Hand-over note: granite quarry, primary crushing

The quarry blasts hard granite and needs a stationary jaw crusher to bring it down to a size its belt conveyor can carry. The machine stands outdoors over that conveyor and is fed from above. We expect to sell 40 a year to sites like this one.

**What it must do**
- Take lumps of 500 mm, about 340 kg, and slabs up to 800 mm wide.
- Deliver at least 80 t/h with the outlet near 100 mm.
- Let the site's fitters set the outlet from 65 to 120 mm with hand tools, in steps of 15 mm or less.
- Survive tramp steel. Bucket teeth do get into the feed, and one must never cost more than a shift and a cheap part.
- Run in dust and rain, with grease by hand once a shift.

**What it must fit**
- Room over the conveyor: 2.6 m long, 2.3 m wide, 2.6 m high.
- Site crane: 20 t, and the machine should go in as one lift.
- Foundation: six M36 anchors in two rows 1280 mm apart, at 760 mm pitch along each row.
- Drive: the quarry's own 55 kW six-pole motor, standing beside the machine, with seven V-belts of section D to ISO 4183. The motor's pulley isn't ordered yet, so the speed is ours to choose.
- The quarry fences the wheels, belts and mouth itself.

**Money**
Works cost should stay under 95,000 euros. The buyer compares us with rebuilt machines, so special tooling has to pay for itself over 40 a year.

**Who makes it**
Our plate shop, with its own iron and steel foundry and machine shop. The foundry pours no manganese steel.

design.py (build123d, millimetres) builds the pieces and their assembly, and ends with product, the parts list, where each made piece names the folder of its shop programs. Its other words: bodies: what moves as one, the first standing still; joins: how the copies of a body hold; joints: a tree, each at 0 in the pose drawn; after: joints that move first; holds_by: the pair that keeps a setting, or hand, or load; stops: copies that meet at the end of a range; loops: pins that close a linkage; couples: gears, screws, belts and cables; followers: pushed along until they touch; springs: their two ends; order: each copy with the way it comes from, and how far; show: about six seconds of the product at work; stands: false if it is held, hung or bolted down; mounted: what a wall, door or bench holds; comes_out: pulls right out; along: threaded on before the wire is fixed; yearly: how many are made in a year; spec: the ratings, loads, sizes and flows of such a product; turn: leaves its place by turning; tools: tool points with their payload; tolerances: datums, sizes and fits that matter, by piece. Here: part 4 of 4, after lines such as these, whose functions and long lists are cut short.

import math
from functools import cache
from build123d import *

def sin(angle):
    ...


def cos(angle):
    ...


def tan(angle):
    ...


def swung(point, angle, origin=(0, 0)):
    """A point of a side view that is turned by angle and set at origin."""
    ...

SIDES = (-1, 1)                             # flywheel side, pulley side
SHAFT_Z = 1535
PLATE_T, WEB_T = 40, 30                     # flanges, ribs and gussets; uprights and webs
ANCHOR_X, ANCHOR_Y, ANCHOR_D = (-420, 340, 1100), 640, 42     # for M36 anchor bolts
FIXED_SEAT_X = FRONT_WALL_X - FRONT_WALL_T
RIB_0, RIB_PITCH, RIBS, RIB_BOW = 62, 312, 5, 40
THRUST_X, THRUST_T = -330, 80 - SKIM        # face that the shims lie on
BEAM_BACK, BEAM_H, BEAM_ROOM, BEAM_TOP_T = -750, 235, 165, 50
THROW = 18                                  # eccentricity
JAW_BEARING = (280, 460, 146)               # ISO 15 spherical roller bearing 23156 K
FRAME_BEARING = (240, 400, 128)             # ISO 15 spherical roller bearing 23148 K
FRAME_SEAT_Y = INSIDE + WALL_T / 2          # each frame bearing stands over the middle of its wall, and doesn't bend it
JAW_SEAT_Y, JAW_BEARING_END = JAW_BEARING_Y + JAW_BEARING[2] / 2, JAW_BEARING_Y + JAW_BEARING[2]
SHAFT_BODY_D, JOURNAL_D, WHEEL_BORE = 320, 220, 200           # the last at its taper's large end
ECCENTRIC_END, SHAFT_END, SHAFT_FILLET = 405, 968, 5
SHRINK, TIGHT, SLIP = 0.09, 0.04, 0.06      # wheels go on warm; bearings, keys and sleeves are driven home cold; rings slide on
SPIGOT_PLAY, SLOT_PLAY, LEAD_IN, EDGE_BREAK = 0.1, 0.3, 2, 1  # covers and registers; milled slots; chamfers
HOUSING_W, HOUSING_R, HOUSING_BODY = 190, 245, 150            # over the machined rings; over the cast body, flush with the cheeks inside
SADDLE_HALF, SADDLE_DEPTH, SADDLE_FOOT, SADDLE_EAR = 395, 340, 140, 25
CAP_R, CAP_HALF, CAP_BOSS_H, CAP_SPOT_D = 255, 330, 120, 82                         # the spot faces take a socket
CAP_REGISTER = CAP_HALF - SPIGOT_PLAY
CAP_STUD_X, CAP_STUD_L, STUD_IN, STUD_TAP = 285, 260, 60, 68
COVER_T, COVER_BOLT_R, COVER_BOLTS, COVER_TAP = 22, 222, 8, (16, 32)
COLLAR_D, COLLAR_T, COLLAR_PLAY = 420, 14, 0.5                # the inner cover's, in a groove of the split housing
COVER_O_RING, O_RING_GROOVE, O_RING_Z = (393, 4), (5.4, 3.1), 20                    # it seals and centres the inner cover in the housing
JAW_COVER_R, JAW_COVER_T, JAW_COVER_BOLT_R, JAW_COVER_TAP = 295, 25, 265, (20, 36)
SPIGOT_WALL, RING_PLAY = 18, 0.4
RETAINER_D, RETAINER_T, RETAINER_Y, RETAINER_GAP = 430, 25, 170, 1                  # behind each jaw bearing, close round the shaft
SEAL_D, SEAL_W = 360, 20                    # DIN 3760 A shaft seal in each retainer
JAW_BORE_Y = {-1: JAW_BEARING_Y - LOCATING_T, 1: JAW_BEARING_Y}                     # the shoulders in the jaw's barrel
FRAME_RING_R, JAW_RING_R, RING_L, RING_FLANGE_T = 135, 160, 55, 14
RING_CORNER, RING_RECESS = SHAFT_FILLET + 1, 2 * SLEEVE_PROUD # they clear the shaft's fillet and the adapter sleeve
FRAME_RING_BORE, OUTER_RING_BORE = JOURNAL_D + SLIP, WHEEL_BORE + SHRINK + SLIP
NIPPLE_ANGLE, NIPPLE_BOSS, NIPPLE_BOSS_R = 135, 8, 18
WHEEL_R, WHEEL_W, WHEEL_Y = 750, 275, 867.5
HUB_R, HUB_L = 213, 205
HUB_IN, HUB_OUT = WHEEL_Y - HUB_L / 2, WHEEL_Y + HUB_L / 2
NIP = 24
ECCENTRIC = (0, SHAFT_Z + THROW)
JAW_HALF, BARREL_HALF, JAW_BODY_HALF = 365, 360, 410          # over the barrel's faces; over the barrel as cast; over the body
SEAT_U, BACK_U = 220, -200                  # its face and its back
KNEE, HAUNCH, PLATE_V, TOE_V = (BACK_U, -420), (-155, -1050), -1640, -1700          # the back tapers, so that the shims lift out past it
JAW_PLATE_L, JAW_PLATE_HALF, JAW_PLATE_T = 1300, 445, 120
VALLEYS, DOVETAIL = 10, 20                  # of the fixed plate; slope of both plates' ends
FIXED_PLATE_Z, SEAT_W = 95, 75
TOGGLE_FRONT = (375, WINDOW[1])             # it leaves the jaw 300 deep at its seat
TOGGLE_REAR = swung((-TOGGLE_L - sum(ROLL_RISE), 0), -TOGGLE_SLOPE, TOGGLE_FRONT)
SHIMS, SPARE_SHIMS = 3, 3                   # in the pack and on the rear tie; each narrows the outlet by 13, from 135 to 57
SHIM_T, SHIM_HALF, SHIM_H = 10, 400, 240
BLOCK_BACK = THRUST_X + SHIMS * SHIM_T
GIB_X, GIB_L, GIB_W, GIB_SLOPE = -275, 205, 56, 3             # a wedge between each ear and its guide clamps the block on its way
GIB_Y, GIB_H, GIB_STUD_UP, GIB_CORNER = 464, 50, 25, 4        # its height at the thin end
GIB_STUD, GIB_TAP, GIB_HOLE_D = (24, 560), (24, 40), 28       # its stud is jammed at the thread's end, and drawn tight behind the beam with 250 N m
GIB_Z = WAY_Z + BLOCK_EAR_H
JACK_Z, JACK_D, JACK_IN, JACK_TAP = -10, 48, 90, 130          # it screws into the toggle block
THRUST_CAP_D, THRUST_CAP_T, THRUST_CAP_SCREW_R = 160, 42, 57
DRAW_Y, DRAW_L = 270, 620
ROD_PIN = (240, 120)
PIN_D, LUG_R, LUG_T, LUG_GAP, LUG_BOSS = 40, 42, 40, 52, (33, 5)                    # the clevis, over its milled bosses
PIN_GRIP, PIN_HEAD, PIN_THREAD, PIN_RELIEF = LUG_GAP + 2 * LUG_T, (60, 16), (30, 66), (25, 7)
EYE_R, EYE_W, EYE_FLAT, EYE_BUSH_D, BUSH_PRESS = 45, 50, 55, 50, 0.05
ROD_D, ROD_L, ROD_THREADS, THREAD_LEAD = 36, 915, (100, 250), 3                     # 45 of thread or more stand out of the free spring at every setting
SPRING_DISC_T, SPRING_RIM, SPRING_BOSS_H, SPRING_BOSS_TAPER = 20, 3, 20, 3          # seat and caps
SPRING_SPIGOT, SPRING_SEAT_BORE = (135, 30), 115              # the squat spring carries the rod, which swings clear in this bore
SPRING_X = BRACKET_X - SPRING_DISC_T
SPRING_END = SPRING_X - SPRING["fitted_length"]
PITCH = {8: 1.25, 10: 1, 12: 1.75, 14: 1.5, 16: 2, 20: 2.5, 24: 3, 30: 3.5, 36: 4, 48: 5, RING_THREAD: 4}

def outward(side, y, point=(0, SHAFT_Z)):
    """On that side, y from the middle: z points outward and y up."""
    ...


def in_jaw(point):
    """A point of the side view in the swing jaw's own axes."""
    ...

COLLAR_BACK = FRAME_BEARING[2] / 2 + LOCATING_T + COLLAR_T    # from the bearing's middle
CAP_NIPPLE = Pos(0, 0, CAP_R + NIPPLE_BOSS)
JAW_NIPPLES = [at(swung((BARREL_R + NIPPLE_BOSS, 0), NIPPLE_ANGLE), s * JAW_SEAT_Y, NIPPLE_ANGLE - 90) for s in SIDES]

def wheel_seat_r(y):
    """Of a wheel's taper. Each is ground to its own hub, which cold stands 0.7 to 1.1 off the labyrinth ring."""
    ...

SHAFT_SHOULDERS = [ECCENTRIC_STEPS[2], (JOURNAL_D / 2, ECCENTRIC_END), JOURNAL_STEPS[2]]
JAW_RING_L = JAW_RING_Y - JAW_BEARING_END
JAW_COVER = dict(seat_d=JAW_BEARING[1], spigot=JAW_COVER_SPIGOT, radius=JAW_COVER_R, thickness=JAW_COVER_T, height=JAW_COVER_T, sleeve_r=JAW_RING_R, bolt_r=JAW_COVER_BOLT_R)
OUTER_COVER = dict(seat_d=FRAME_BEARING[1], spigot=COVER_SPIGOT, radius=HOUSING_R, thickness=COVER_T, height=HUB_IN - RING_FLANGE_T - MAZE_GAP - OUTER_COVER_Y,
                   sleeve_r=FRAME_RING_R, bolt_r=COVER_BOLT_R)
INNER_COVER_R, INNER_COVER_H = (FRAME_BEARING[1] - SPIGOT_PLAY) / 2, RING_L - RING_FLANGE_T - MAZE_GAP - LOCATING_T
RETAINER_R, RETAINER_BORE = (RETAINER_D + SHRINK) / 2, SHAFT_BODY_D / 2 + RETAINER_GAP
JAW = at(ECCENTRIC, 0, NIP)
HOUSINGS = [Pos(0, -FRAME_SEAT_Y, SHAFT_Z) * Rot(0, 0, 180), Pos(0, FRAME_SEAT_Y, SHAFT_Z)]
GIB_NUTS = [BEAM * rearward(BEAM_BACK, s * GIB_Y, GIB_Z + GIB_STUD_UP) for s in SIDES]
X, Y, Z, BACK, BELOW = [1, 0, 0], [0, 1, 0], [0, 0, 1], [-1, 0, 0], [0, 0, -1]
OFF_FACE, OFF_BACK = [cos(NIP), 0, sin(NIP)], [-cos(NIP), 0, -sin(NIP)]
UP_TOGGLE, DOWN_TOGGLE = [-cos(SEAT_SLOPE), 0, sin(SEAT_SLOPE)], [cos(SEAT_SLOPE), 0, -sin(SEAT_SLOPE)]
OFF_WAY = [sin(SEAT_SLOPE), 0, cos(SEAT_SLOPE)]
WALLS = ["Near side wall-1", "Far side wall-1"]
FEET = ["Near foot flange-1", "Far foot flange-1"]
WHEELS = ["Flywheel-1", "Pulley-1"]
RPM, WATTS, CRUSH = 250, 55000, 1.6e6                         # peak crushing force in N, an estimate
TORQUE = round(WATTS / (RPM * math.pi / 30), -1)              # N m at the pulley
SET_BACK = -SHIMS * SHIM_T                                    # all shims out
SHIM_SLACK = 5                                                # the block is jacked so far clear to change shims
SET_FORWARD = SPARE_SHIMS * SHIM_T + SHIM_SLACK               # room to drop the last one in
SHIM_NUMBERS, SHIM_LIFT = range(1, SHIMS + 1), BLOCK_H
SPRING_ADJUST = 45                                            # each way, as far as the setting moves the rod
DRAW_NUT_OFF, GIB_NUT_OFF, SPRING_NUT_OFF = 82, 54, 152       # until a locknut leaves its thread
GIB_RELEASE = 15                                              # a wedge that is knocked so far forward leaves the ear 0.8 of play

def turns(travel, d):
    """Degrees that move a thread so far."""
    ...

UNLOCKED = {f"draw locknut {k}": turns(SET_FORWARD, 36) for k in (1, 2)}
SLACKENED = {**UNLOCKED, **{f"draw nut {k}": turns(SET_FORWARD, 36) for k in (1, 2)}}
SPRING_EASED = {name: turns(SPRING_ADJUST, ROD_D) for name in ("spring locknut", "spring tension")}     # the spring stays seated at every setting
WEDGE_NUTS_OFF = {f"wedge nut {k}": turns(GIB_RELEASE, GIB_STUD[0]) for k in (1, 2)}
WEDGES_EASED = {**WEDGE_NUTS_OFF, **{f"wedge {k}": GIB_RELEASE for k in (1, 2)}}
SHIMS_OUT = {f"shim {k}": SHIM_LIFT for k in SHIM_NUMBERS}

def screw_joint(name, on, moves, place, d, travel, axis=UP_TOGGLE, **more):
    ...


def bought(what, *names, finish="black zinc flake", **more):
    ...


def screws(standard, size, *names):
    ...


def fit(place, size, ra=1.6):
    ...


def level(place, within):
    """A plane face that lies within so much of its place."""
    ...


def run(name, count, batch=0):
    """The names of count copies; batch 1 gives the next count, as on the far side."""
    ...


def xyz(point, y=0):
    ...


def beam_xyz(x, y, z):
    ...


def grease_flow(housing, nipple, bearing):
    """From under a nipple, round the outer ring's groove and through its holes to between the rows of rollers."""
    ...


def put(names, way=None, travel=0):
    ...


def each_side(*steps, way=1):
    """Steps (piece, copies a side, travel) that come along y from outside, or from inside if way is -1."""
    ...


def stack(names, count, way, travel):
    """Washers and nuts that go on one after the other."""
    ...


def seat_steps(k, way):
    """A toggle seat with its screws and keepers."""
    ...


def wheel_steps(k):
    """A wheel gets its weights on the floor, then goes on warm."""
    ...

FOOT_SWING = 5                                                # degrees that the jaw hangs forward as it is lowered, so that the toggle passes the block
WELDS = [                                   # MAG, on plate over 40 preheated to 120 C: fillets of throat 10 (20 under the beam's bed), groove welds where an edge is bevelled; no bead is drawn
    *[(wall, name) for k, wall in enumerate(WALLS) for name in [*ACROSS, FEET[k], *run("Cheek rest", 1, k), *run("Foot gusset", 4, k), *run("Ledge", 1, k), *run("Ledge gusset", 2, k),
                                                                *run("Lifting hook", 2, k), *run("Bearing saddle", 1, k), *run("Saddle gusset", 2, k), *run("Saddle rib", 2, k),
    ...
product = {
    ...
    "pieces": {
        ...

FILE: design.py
        **bought("spring lock washer DIN 127 B 30", "Guide lock washer", material="spring steel", grams=45),
        **bought("spring lock washer DIN 127 B 36", "Stow lock washer", material="spring steel", grams=70),
        **bought(f"ROD M36x{CAP_STUD_L}", "Cap stud"),
        **bought(f"ROD M36x{DRAW_L}", "Draw stud"),
        **screws("ROD", GIB_STUD, "Block wedge stud"),
        **bought("ISO7040 M24", "Block wedge nut"),
        **bought("ISO7089 M24", "Block wedge washer"),
        **bought("ISO4032 M30", "Cheek nut", "Cheek locknut", "Guide nut", "Pin nut", "Pin locknut", "Counterweight nut", "Counterweight locknut"),

        **bought("ISO4032 M36", "Cap nut", "Cap locknut", "Fixed wedge nut", "Fixed wedge locknut", "Moving wedge nut", "Moving wedge locknut",
                 "Draw nut", "Draw locknut", "Eye locknut", "Spring nut", "Spring locknut"),
        **bought("ISO7089 M30", "Cheek washer", "Guide washer", "Pin washer", "Counterweight washer"),
        **bought("ISO7089 M36", "Cap washer", "Stow washer"),
    },
    "bodies": {
        "frame": WALLS,
        "shaft": ["Eccentric shaft-1", *WHEELS, *run("Frame labyrinth ring", 2), *run("Outer labyrinth ring", 2), *run("End bolt", 6), *run("End lock washer", 6), *run("Inner counterweight", 2),
                  *[copy for name in ("bolt", "washer", "nut", "locknut") for copy in run(f"Counterweight {name}", 6)],
                  *[copy for name in ("Frame bearing inner", "Adapter sleeve", "Tab washer", "Sleeve nut", "Jaw bearing inner", "Jaw labyrinth ring", "Key", "End plate", "Counterweight") for copy in run(name, 2)]],
        "jaw": ["Swing jaw-1", "Moving jaw plate-1", "Plate key-2", "Clamping wedge-2", "Jaw guard-1", "Toggle seat-1", "Rod pin-1", "Pin washer-1", "Pin nut-1", "Pin locknut-1",
                *run("Jaw cover bolt", 2 * COVER_BOLTS), *run("Jaw cover lock washer", 2 * COVER_BOLTS), *run("Grease retainer", 2), *run("Shaft seal", 2), *run("Grease nipple", 2, 1),
                "Jaw locating ring-1", "Toggle apron-1", "Apron strip-1", *run("Apron lock washer", 4), *run("Apron screw", 4),
                *run("Guard screw", 8), *run("Guard lock washer", 8), *run("Seat screw", 4), *run("Seat lock washer", 4), *run("Keeper screw", 4), *run("Keeper lock washer", 4),
                *[copy for name in ("Jaw bearing outer", "Jaw cover", "Moving wedge bolt", "Wedge spring", "Wedge spring cap", "Moving wedge nut", "Moving wedge locknut", "Toggle keeper") for copy in run(name, 2)]],
        "toggle": ["Toggle plate-1"],
        "block": ["Toggle block-1", "Toggle seat-2", *run("Seat screw", 4, 1), *run("Seat lock washer", 4, 1), *run("Toggle keeper", 2, 1),
                  *run("Keeper screw", 4, 1), *run("Keeper lock washer", 4, 1), *run("Draw stud", 2)],
        **{f"wedge {k}": [f"Block wedge-{k}", f"Block wedge stud-{k}"] for k in (1, 2)},
        **{f"wedge nut {k}": [f"Block wedge nut-{k}"] for k in (1, 2)},
        **{f"shim {k}": [f"Shim-{k}"] for k in SHIM_NUMBERS},
        "jacking screw": ["Jacking screw-1"],
        **{f"draw {nut} {k}": [f"Draw {nut}-{k}"] for nut in ("nut", "locknut") for k in (1, 2)},
        "rod": ["Tension rod-1", "Rod eye-1", "Eye bush-1", "Eye locknut-1"],
        "spring cap": ["Spring cap-1"],
        "spring nut": ["Spring nut-1"],
        "spring locknut": ["Spring locknut-1"],
    },
    "joins": [
        *[[a, b, "weld"] for a, b in WELDS],
        *[[name, "Eccentric shaft-1", "press"] for name in [*WHEELS, *run("Jaw bearing inner", 2)]],       # tight on their tapers
        *[[name, "Eccentric shaft-1", "press"] for name in run("Adapter sleeve", 2)],       # it slips on, and grips as its nut drives the bearing up the taper
        *[[f"Frame bearing inner-{k}", f"Adapter sleeve-{k}", "press"] for k in (1, 2)],
        ["Plate key-1", "Front wall-1", "press"], ["Plate key-2", "Swing jaw-1", "press"],
        *[[name, "Eccentric shaft-1", "press"] for name in run("Key", 2)],                  # all keys have a transition fit, P9 / h9, and are then shut in
        *[[name, "Swing jaw-1", "press"] for name in run("Grease retainer", 2)],
        *[[f"{name}-{k}", f"{seat}-{k}", "press"] for name, seat in (("Shaft seal", "Grease retainer"), ("Stop pin", "Inner cover")) for k in (1, 2)],
        *[[f"Cover O-ring-{k}", f"Inner cover-{k}", "press"] for k in (1, 2)],              # stretched into its groove
        ["Spring seat-1", "Spring bracket-1", "press"], ["Eye bush-1", "Rod eye-1", "press"],
    ],
    "joints": [
        {"name": "shaft", "type": "hinge", "on": "frame", "moves": "shaft", "at": [0, 0, SHAFT_Z], "axis": Y},
        {"name": "swing", "type": "hinge", "on": "shaft", "moves": "jaw", "at": xyz(ECCENTRIC), "axis": Y},
        {"name": "setting", "type": "slide", "on": "frame", "moves": "block", "at": beam_xyz(BLOCK_BACK, 0, JACK_Z), "axis": DOWN_TOGGLE, "range": [SET_BACK, SET_FORWARD]},
        {"name": "toggle", "type": "hinge", "on": "block", "moves": "toggle", "at": xyz(TOGGLE_REAR), "axis": Y},       # both ends roll on their seats, where the return spring keeps them
        {"name": "rod", "type": "hinge", "on": "jaw", "moves": "rod", "at": xyz(ROD_PIN), "axis": Y},
        *[{"name": f"shim {k}", "type": "slide", "on": "frame", "moves": f"shim {k}", "at": beam_xyz(THRUST_X + (k - 0.5) * SHIM_T, 0, JACK_Z), "axis": OFF_WAY, "range": [0, SHIM_LIFT],
           "comes_out": True, "holds_by": "hand", "after": SLACKENED} for k in SHIM_NUMBERS],
        {"name": "jack", "type": "hinge", "on": "frame", "moves": "jacking screw", "at": beam_xyz(BEAM_BACK - THRUST_CAP_T + 10, 0, JACK_Z), "axis": UP_TOGGLE,
         "range": [turns(SET_BACK, JACK_D), turns(SET_FORWARD, JACK_D)], "after": {**SPRING_EASED, **SLACKENED, **WEDGES_EASED, **SHIMS_OUT}},
        *[{"name": f"wedge {k}", "type": "slide", "on": "frame", "moves": f"wedge {k}", "at": beam_xyz(GIB_X + GIB_L / 2, s * GIB_Y, GIB_Z + GIB_STUD_UP), "axis": DOWN_TOGGLE, "range": [0, GIB_RELEASE],
           "after": WEDGE_NUTS_OFF, "holds_by": [f"Block wedge stud-{k}", f"Block wedge nut-{k}"]} for k, s in enumerate(SIDES, 1)],
        *[screw_joint(f"wedge nut {k}", f"wedge {k}", f"wedge nut {k}", list(place.position), GIB_STUD[0], (0, GIB_NUT_OFF), comes_out=True) for k, place in enumerate(GIB_NUTS, 1)],
        # Draw nuts and spring nut have the travel that a setting takes; with their locknuts off they come off too
        *[screw_joint(f"draw locknut {k}", "block", f"draw locknut {k}", beam_xyz(BEAM_BACK, s * DRAW_Y, JACK_Z), 36, (0, DRAW_NUT_OFF), comes_out=True) for k, s in enumerate(SIDES, 1)],
        *[screw_joint(f"draw nut {k}", "block", f"draw nut {k}", beam_xyz(BEAM_BACK, s * DRAW_Y, JACK_Z), 36, (0, SET_FORWARD), after=UNLOCKED) for k, s in enumerate(SIDES, 1)],
        {"name": "spring cap", "type": "slide", "on": "rod", "moves": "spring cap", "at": [SPRING_END, 0, ROD_PIN[1]], "axis": BACK, "range": [-SPRING_ADJUST, SPRING_ADJUST]},
        screw_joint("spring locknut", "rod", "spring locknut", [SPRING_END, 0, ROD_PIN[1]], ROD_D, (0, SPRING_NUT_OFF), BACK, comes_out=True),
        screw_joint("spring tension", "rod", "spring nut", [SPRING_END, 0, ROD_PIN[1]], ROD_D, (-SPRING_ADJUST, SPRING_ADJUST), BACK, after={"spring locknut": turns(SPRING_ADJUST, ROD_D)}),
    ],
    "loops": [
        {"between": ["toggle", "jaw"], "at": xyz(TOGGLE_FRONT), "axis": Y},
        {"between": ["rod", "frame"], "type": "slot", "at": [SPRING_END, 0, ROD_PIN[1]], "axis": Y, "along": X},       # the spring bends, and the rod rocks about its cap
    ],
    "couples": [{"follows": "setting", "drive": "jack", "ratio": PITCH[JACK_D] / 360, "between": ["Toggle block-1", "Jacking screw-1"]}],
    "followers": [{"joint": "spring cap", "between": ["Spring cap-1", "Spring nut-1"], "toward": 1}],
    "stops": [
        *[{"joint": f"shim {k}", "at": 0, "between": [f"Shim-{k}", "Beam bed-1"]} for k in SHIM_NUMBERS],
        *[{"joint": f"wedge {k}", "at": 0, "between": [f"Block wedge-{k}", f"Block guide-{k}"]} for k in (1, 2)],
        *[{"joint": f"wedge {k}", "at": GIB_RELEASE, "between": [f"Block wedge nut-{k}", f"Block wedge washer-{k}"]} for k in (1, 2)],
        {"joint": "jack", "at": turns(SET_BACK, JACK_D), "between": ["Toggle block-1", "Thrust wall-1"]},
        {"joint": "jack", "at": turns(SET_FORWARD, JACK_D), "between": ["Draw nut-1", "Beam back-1"]},
    ],
    "springs": [{"copy": "Return spring-1", "from": ["frame", [SPRING_X, 0, ROD_PIN[1]]], "to": ["spring cap", [SPRING_END, 0, ROD_PIN[1]]]}],
    # The motor and its seven D belts stand apart on the foundation: the machine's drive begins at the pulley, and is rated under "spec"
    "tools": [{"on": "Moving jaw plate-1", "at": xyz(swung((SEAT_U + JAW_PLATE_T, PLATE_V + JAW_PLATE_T * tan(DOVETAIL)), NIP, ECCENTRIC)), "payload_kg": 650}],      # a chamber full of rock
    "order": [
        # the weldment
        {"group": "front end", "steps": [
            put("Front wall-1"), put(run("Front rib", RIBS), X, 100), put([*run("Front upright", RIBS - 1), "Lip middle gusset-1"], X, 400),
            put(["Plate seat-1", "Wedge stop-1"], BACK, 100), put("Feed lip-1", Z, 300)]},
        {"group": "rear beam", "steps": [
            put("Beam bed-1"), put("Thrust wall-1", OFF_WAY, 100), put(run("Beam web", 2), OFF_WAY, 400), put("Beam back-1", UP_TOGGLE, 100), put("Beam top-1", OFF_WAY, 150),
            put("Spring bracket-1", BELOW, 100), put(run("Bracket gusset", 2), BELOW, 300)]},
        {"group": "rear channel", "steps": [put("Rear tie-1"), put(run("Tie rib", 2), X, 100)]},
        put(WALLS[0]), put("@front end", Y, 100), put("@rear beam", Y, 100), put("@rear channel", Y, 100), put(WALLS[1], Y, 100),
        put(run("Bearing saddle", 2), Z, 400), *each_side(("Cheek rest", 1, 100), way=-1),
        *[put(foot, [0, s, 0], 200) for s, foot in zip(SIDES, FEET)],
        *each_side(("Foot gusset", 4, 200), ("Ledge", 1, 200), ("Ledge gusset", 2, 200), ("Lifting hook", 2, 200), ("Saddle gusset", 2, 200),
                   ("Saddle rib", 2, 200), ("Lip side gusset", 1, 200)),
        # the setting
        {"group": "toggle block", "steps": [put("Toggle block-1"), *seat_steps(1, DOWN_TOGGLE)]},
        {"put": ["@toggle block"], "path": [[0, 0, 50], [800, 0, 0], [0, 0, 1400]]},
        put("Jacking screw-1", UP_TOGGLE, 700), put("Thrust cap-1", UP_TOGGLE, 200), *stack(("Thrust cap lock washer", "Thrust cap screw"), 4, UP_TOGGLE, 200),
        *[{"group": f"guide {k}", "steps": [put(f"Block guide-{k}"), put(run("Guide bolt", 3, k - 1), [0, -s, 0], 160)]} for k, s in enumerate(SIDES, 1)],
        *[{"put": [f"@guide {k}"], "path": [[0, -100 * s, 0], [200, 0, 350], [0, -100 * s, 0], [0, 0, 900]]} for k, s in enumerate(SIDES, 1)],
        *each_side(("Guide washer", 3, 100), ("Guide lock washer", 3, 100), ("Guide nut", 3, 100)),
        {"put": run("Block wedge", 2), "path": [[300 * way for way in DOWN_TOGGLE], [0, 0, -500]]},
        *stack(("Block wedge stud", "Draw stud"), 2, UP_TOGGLE, 700),
        *[put(shim, OFF_WAY, 1300) for shim in run("Shim", SHIMS)],
        *stack(("Draw nut", "Draw locknut", "Block wedge washer", "Block wedge nut"), 2, UP_TOGGLE, 200),
        *[put(f"Shim-{SHIMS + k + 1}", BACK, 100) for k in range(SPARE_SHIMS)], *stack(("Stow washer", "Stow lock washer", "Stow bolt"), 2, BACK, 150),
        put("Spring seat-1", BACK, 600),
        *each_side(("Screen", 1, 100), ("Screen lock washer", 4, 100), ("Screen screw", 4, 100), way=-1),
        # the swing jaw on its shaft, which trestles hold in the middle of the barrel; the bearings go in cold, and are loose on their tapers until the last 2
        *[{"group": f"retainer {k}", "steps": [put(f"Grease retainer-{k}"), put(f"Shaft seal-{k}", [0, s, 0], 50)]} for k, s in enumerate(SIDES, 1)],
        *[{"group": f"inner cover {k}", "steps": [put(f"Inner cover-{k}"), put(f"Stop pin-{k}", Z, 50), put(f"Cover O-ring-{k}", [0, -s, 0], 50)]} for k, s in enumerate(SIDES, 1)],
        {"group": "jaw and shaft", "steps": [
            put("Swing jaw-1"), put("Eccentric shaft-1", Y, 1500), *[put(f"@retainer {k}", [0, s, 0], 850) for k, s in enumerate(SIDES, 1)],
            *[put([f"Jaw bearing inner-{k}", f"Jaw bearing outer-{k}"], [0, s, 0], 800) for k, s in enumerate(SIDES, 1)],
            put("Jaw locating ring-1", Y, 650),
            *each_side(("Jaw cover", 1, 650), ("Jaw cover lock washer", COVER_BOLTS, 100), ("Jaw cover bolt", COVER_BOLTS, 100),
                       ("Jaw labyrinth ring", 1, 650), ("Frame labyrinth ring", 1, 600)),
            *[put(f"@inner cover {k}", [0, s, 0], 600) for k, s in enumerate(SIDES, 1)],
            *each_side(("Adapter sleeve", 1, 550)), put("Locating ring-1", Y, 550),
            *[put([f"Frame bearing inner-{k}", f"Frame bearing outer-{k}"], [0, s, 0], 550) for k, s in enumerate(SIDES, 1)],
            *each_side(("Tab washer", 1, 400), ("Sleeve nut", 1, 400)),
            *seat_steps(0, UP_TOGGLE), *stack(("Toggle apron", "Apron strip"), 1, UP_TOGGLE, 200), *stack(("Apron lock washer", "Apron screw"), 4, UP_TOGGLE, 200),
            put("Plate key-2", OFF_FACE, 50), put("Moving jaw plate-1", [cos(NIP + DOVETAIL), 0, sin(NIP + DOVETAIL)], 150),
            put("Clamping wedge-2", OFF_FACE, 200), put(run("Moving wedge bolt", 2), OFF_FACE, 800),
            *stack(("Wedge spring", "Wedge spring cap", "Moving wedge nut", "Moving wedge locknut"), 2, OFF_BACK, 300),
            put("Jaw guard-1", OFF_FACE, 100), *stack(("Guard lock washer", "Guard screw"), 8, OFF_FACE, 100),
            put(run("Grease nipple", 2, 1), [cos(NIPPLE_ANGLE + NIP), 0, sin(NIPPLE_ANGLE + NIP)], 50),
            put("Toggle plate-1", UP_TOGGLE, 500)]},          # lashed by its windows to the jaw's foot
        {"put": ["@jaw and shaft"], "turn": {"at": [0, 0, SHAFT_Z], "axis": Y, "angle": -FOOT_SWING}, "path": [[0, 0, 400], [-80, 0, 0], [0, 0, 1400]]},
        put(run("Cap stud", 4), Z, 150), put(run("Bearing cap", 2), Z, 300),
        *stack(("Cap washer", "Cap nut", "Cap locknut"), 4, Z, 150),
        put(run("Grease nipple", 2), Z, 50),
        put("Locating ring-2", Y, 400),
        *each_side(("Outer cover", 1, 450), ("Cover lock washer", COVER_BOLTS, 100), ("Cover bolt", COVER_BOLTS, 100), ("Outer labyrinth ring", 1, 300)),
        # the return rod goes in through the spring's seat
        {"group": "rod eye", "steps": [put("Rod eye-1"), put("Eye bush-1", Y, 60)]},
        {"group": "rod", "steps": [put("Tension rod-1"), put("Eye locknut-1", X, 150), put("@rod eye", X, 100)]},
        put("@rod", BACK, 1100),
        put("Rod pin-1", [0, -1, 0], 250),
        *stack(("Pin washer", "Pin nut", "Pin locknut"), 1, Y, 100),
        *stack(("Return spring", "Spring cap", "Spring nut", "Spring locknut"), 1, BACK, 600),
        # the chamber's liners go in past the swing jaw, as they do in service
        {"put": ["Plate key-1"], "path": [[-120, 0, 0], [0, 0, 1100]]},
        {"put": ["Fixed jaw plate-1"], "path": [[-65, 0, 65 * tan(DOVETAIL)], [0, 0, 1700]]},
        put("Clamping wedge-1", BACK, 200), put(run("Fixed wedge bolt", 2), BACK, 400),
        *stack(("Wedge sleeve", "Fixed wedge nut", "Fixed wedge locknut"), 2, X, 350),
        put(["Near lower cheek-1", "Far lower cheek-1"], Z, 1600), put(["Near upper cheek-1", "Far upper cheek-1"], Z, 900),
        *[{"put": [bolt], "path": [[0, -200 * s, 0], [0, 0, rise]]} for k, s in enumerate(SIDES) for bolt, rise in zip(run("Cheek bolt", 5, k), (1400,) * 4 + (-300,))],       # the lowest through the outlet
        *each_side(("Cheek washer", 5, 100), ("Cheek nut", 5, 100), ("Cheek locknut", 5, 100)),
        # the wheels
        put(run("Key", 2), Z, 50),
        *[step for k in (0, 1) for step in wheel_steps(k)],
        *each_side(("End plate", 1, 100), ("End lock washer", 3, 100), ("End bolt", 3, 100)),
    ],
    "show": [
        {"move": {"shaft": 1440}, "seconds": 4, "steady": True},
        {"move": {**SPRING_EASED, **SLACKENED, **WEDGES_EASED}, "seconds": 0.6},
        {"move": {"jack": turns(SHIM_SLACK, JACK_D)}, "seconds": 0.3},
        {"move": SHIMS_OUT, "seconds": 0.6},
        {"move": {"jack": turns(SET_BACK, JACK_D)}, "seconds": 1},
    ],
    # The four tapers are held by bluing (80% of contact) and by how far bearing or hub stands off its stop
    "tolerances": {
        "Eccentric shaft": {"general": "ISO 2768-mK", "datums": [[JOURNAL_D / 2, 0, s * FRAME_SEAT_Y] for s in SIDES], "features": [
            *[fit([r, 0, s * y], "js6", 0.8) for s in SIDES for r, y in ((JOURNAL_D / 2, FRAME_SEAT_Y), (wheel_seat_r(HUB_IN), HUB_IN - RING_L / 2))],
            fit([SHAFT_BODY_D / 2, THROW, RETAINER_Y + SEAL_W], "h9", 0.4),         # under both shaft seals
            *[level([r + SHAFT_FILLET + 1, throw, s * y], 0.1) for s in SIDES for (r, y), throw in zip(SHAFT_SHOULDERS, (THROW, 0, 0))]]},
        "Swing jaw": {"features": [*[fit([d / 2, s * y, 0], "H7") for s in SIDES for d, y in ((JAW_BEARING[1], JAW_SEAT_Y), (RETAINER_D, RETAINER_Y + RETAINER_T / 2))],
                                   level([(RETAINER_D + JAW_BEARING[1]) / 4, JAW_BORE_Y[1], 0], 0.1), *[level([JAW_COVER_BOLT_R, s * JAW_HALF, 0], 0.15) for s in SIDES],
                                   *[fit(list((outward(s, (LUG_GAP + LUG_T) / 2, in_jaw(ROD_PIN)) * Pos(PIN_D / 2, 0)).position), "H8") for s in SIDES]]},
        **{name: {"features": [fit([0, FRAME_BEARING[2] / 4, way * FRAME_BEARING[1] / 2], "H7"), *[level([s * half, 0, SADDLE_EAR / 2], 0.05) for s in SIDES],
                               level([0, -COLLAR_BACK, way * (COLLAR_D + FRAME_BEARING[1]) / 4], 0.05), level([0, HOUSING_W / 2, way * COVER_BOLT_R], 0.05)]}
           for name, way, half in (("Bearing saddle", -1, CAP_HALF), ("Bearing cap", 1, CAP_REGISTER))},
        **{name: {"datums": [[size["bolt_r"], 0, 0]], "features": [fit([(size["seat_d"] - SPIGOT_PLAY) / 2, 0, -size["spigot"] / 2], "h8"),
                                                                   level([(size["seat_d"] - SPIGOT_WALL) / 2, 0, -size["spigot"]], 0.05)]}
           for name, size in (("Jaw cover", JAW_COVER), ("Outer cover", OUTER_COVER))},
        "Inner cover": {"datums": [[(COLLAR_D + FRAME_BEARING[1]) / 4, 0, COLLAR_T]],
                        "features": [fit([INNER_COVER_R, 0, O_RING_Z + O_RING_GROOVE[0]], "h8"), fit([INNER_COVER_R - O_RING_GROOVE[1], 0, O_RING_Z], "h9"),
                                     fit([COLLAR_D / 2, 0, COLLAR_T / 2], "h11", 3.2), level([INNER_COVER_R, 0, 0], 0.05)]},
        **{f"{name} labyrinth ring": {"datums": [[sleeve_r, 0, 0]], "features": [fit([bore / 2, 0, length / 2], "H8"), level([sleeve_r - RING_RECESS / 2, 0, length], 0.1)]}
           for name, bore, sleeve_r, length in (("Frame", FRAME_RING_BORE, FRAME_RING_R, RING_L), ("Outer", OUTER_RING_BORE, FRAME_RING_R, RING_L))},
        "Jaw labyrinth ring": {"datums": [[JAW_RING_R, 0, 0]], "features": [level([JAW_RING_R - RING_RECESS / 2, 0, JAW_RING_L], 0.1)]},
        "Grease retainer": {"features": [fit([RETAINER_R, 0, RETAINER_T / 2], [0, 0.06]), fit([SEAL_D / 2, 0, RETAINER_T / 2], "H8")]},
        **{name: {"datums": [[FRAME_RING_R, 0, -HUB_L / 2]], "features": [level([FRAME_RING_R, 0, HUB_L / 2], 0.1)]} for name in ("Flywheel", "Pulley")},
        "Rod eye": {"features": [fit([EYE_BUSH_D / 2, 0, 0], "H7")]},
        "Rod pin": {"features": [fit([(PIN_D - SPIGOT_PLAY) / 2, 0, -PIN_GRIP / 2], "h8")]},
        "Spring seat": {"features": [fit([(SPRING_SPIGOT[0] + SHRINK) / 2, 0, -SPRING_DISC_T - SPRING_SPIGOT[1] / 2], "js7")]},
        "Spring bracket": {"features": [fit([SPRING_SPIGOT[0] / 2, 0, PLATE_T / 2], "H7")]},
    },
    "stands": False,
    "mounted": FEET,
    "spec": {
        "size": [2305, 2023, SHAFT_Z + WHEEL_R],
        "grams": 16.5e6,
        "watts": WATTS, "rpm": RPM, "use": "outdoor",
        "mates": [["Pulley-1", "V pulley D"], *[[flange, f"holes {ANCHOR_X[1] - ANCHOR_X[0]}"] for flange in FEET]],
        "work": [{"drive": "shaft", "by": "motor", "out": "toggle", "travel": 8, "rated": 1000 * TORQUE},
                 {"drive": "jack", "by": "arm", "out": "setting", "travel": SET_FORWARD - SET_BACK}],       # about 450 N m, through a 36 socket with an extension and a bar of 1.5 m
        "flows": [*[grease_flow(place, CAP_NIPPLE, FRAME_BEARING) for place in HOUSINGS], *[grease_flow(JAW, place, JAW_BEARING) for place in JAW_NIPPLES]],
        "loads": [{"on": "Fixed jaw plate-1", "newtons": CRUSH, "way": X, "at": [FIXED_SEAT_X - JAW_PLATE_T, 0, FIXED_PLATE_Z + JAW_PLATE_L / 2]},
                  {"on": "Moving jaw plate-1", "newtons": CRUSH, "way": OFF_BACK, "at": xyz(swung((SEAT_U + JAW_PLATE_T, PLATE_V + JAW_PLATE_L / 2), NIP, ECCENTRIC))},
                  {"joint": "shaft", "newton_metres": TORQUE}],
    },
}
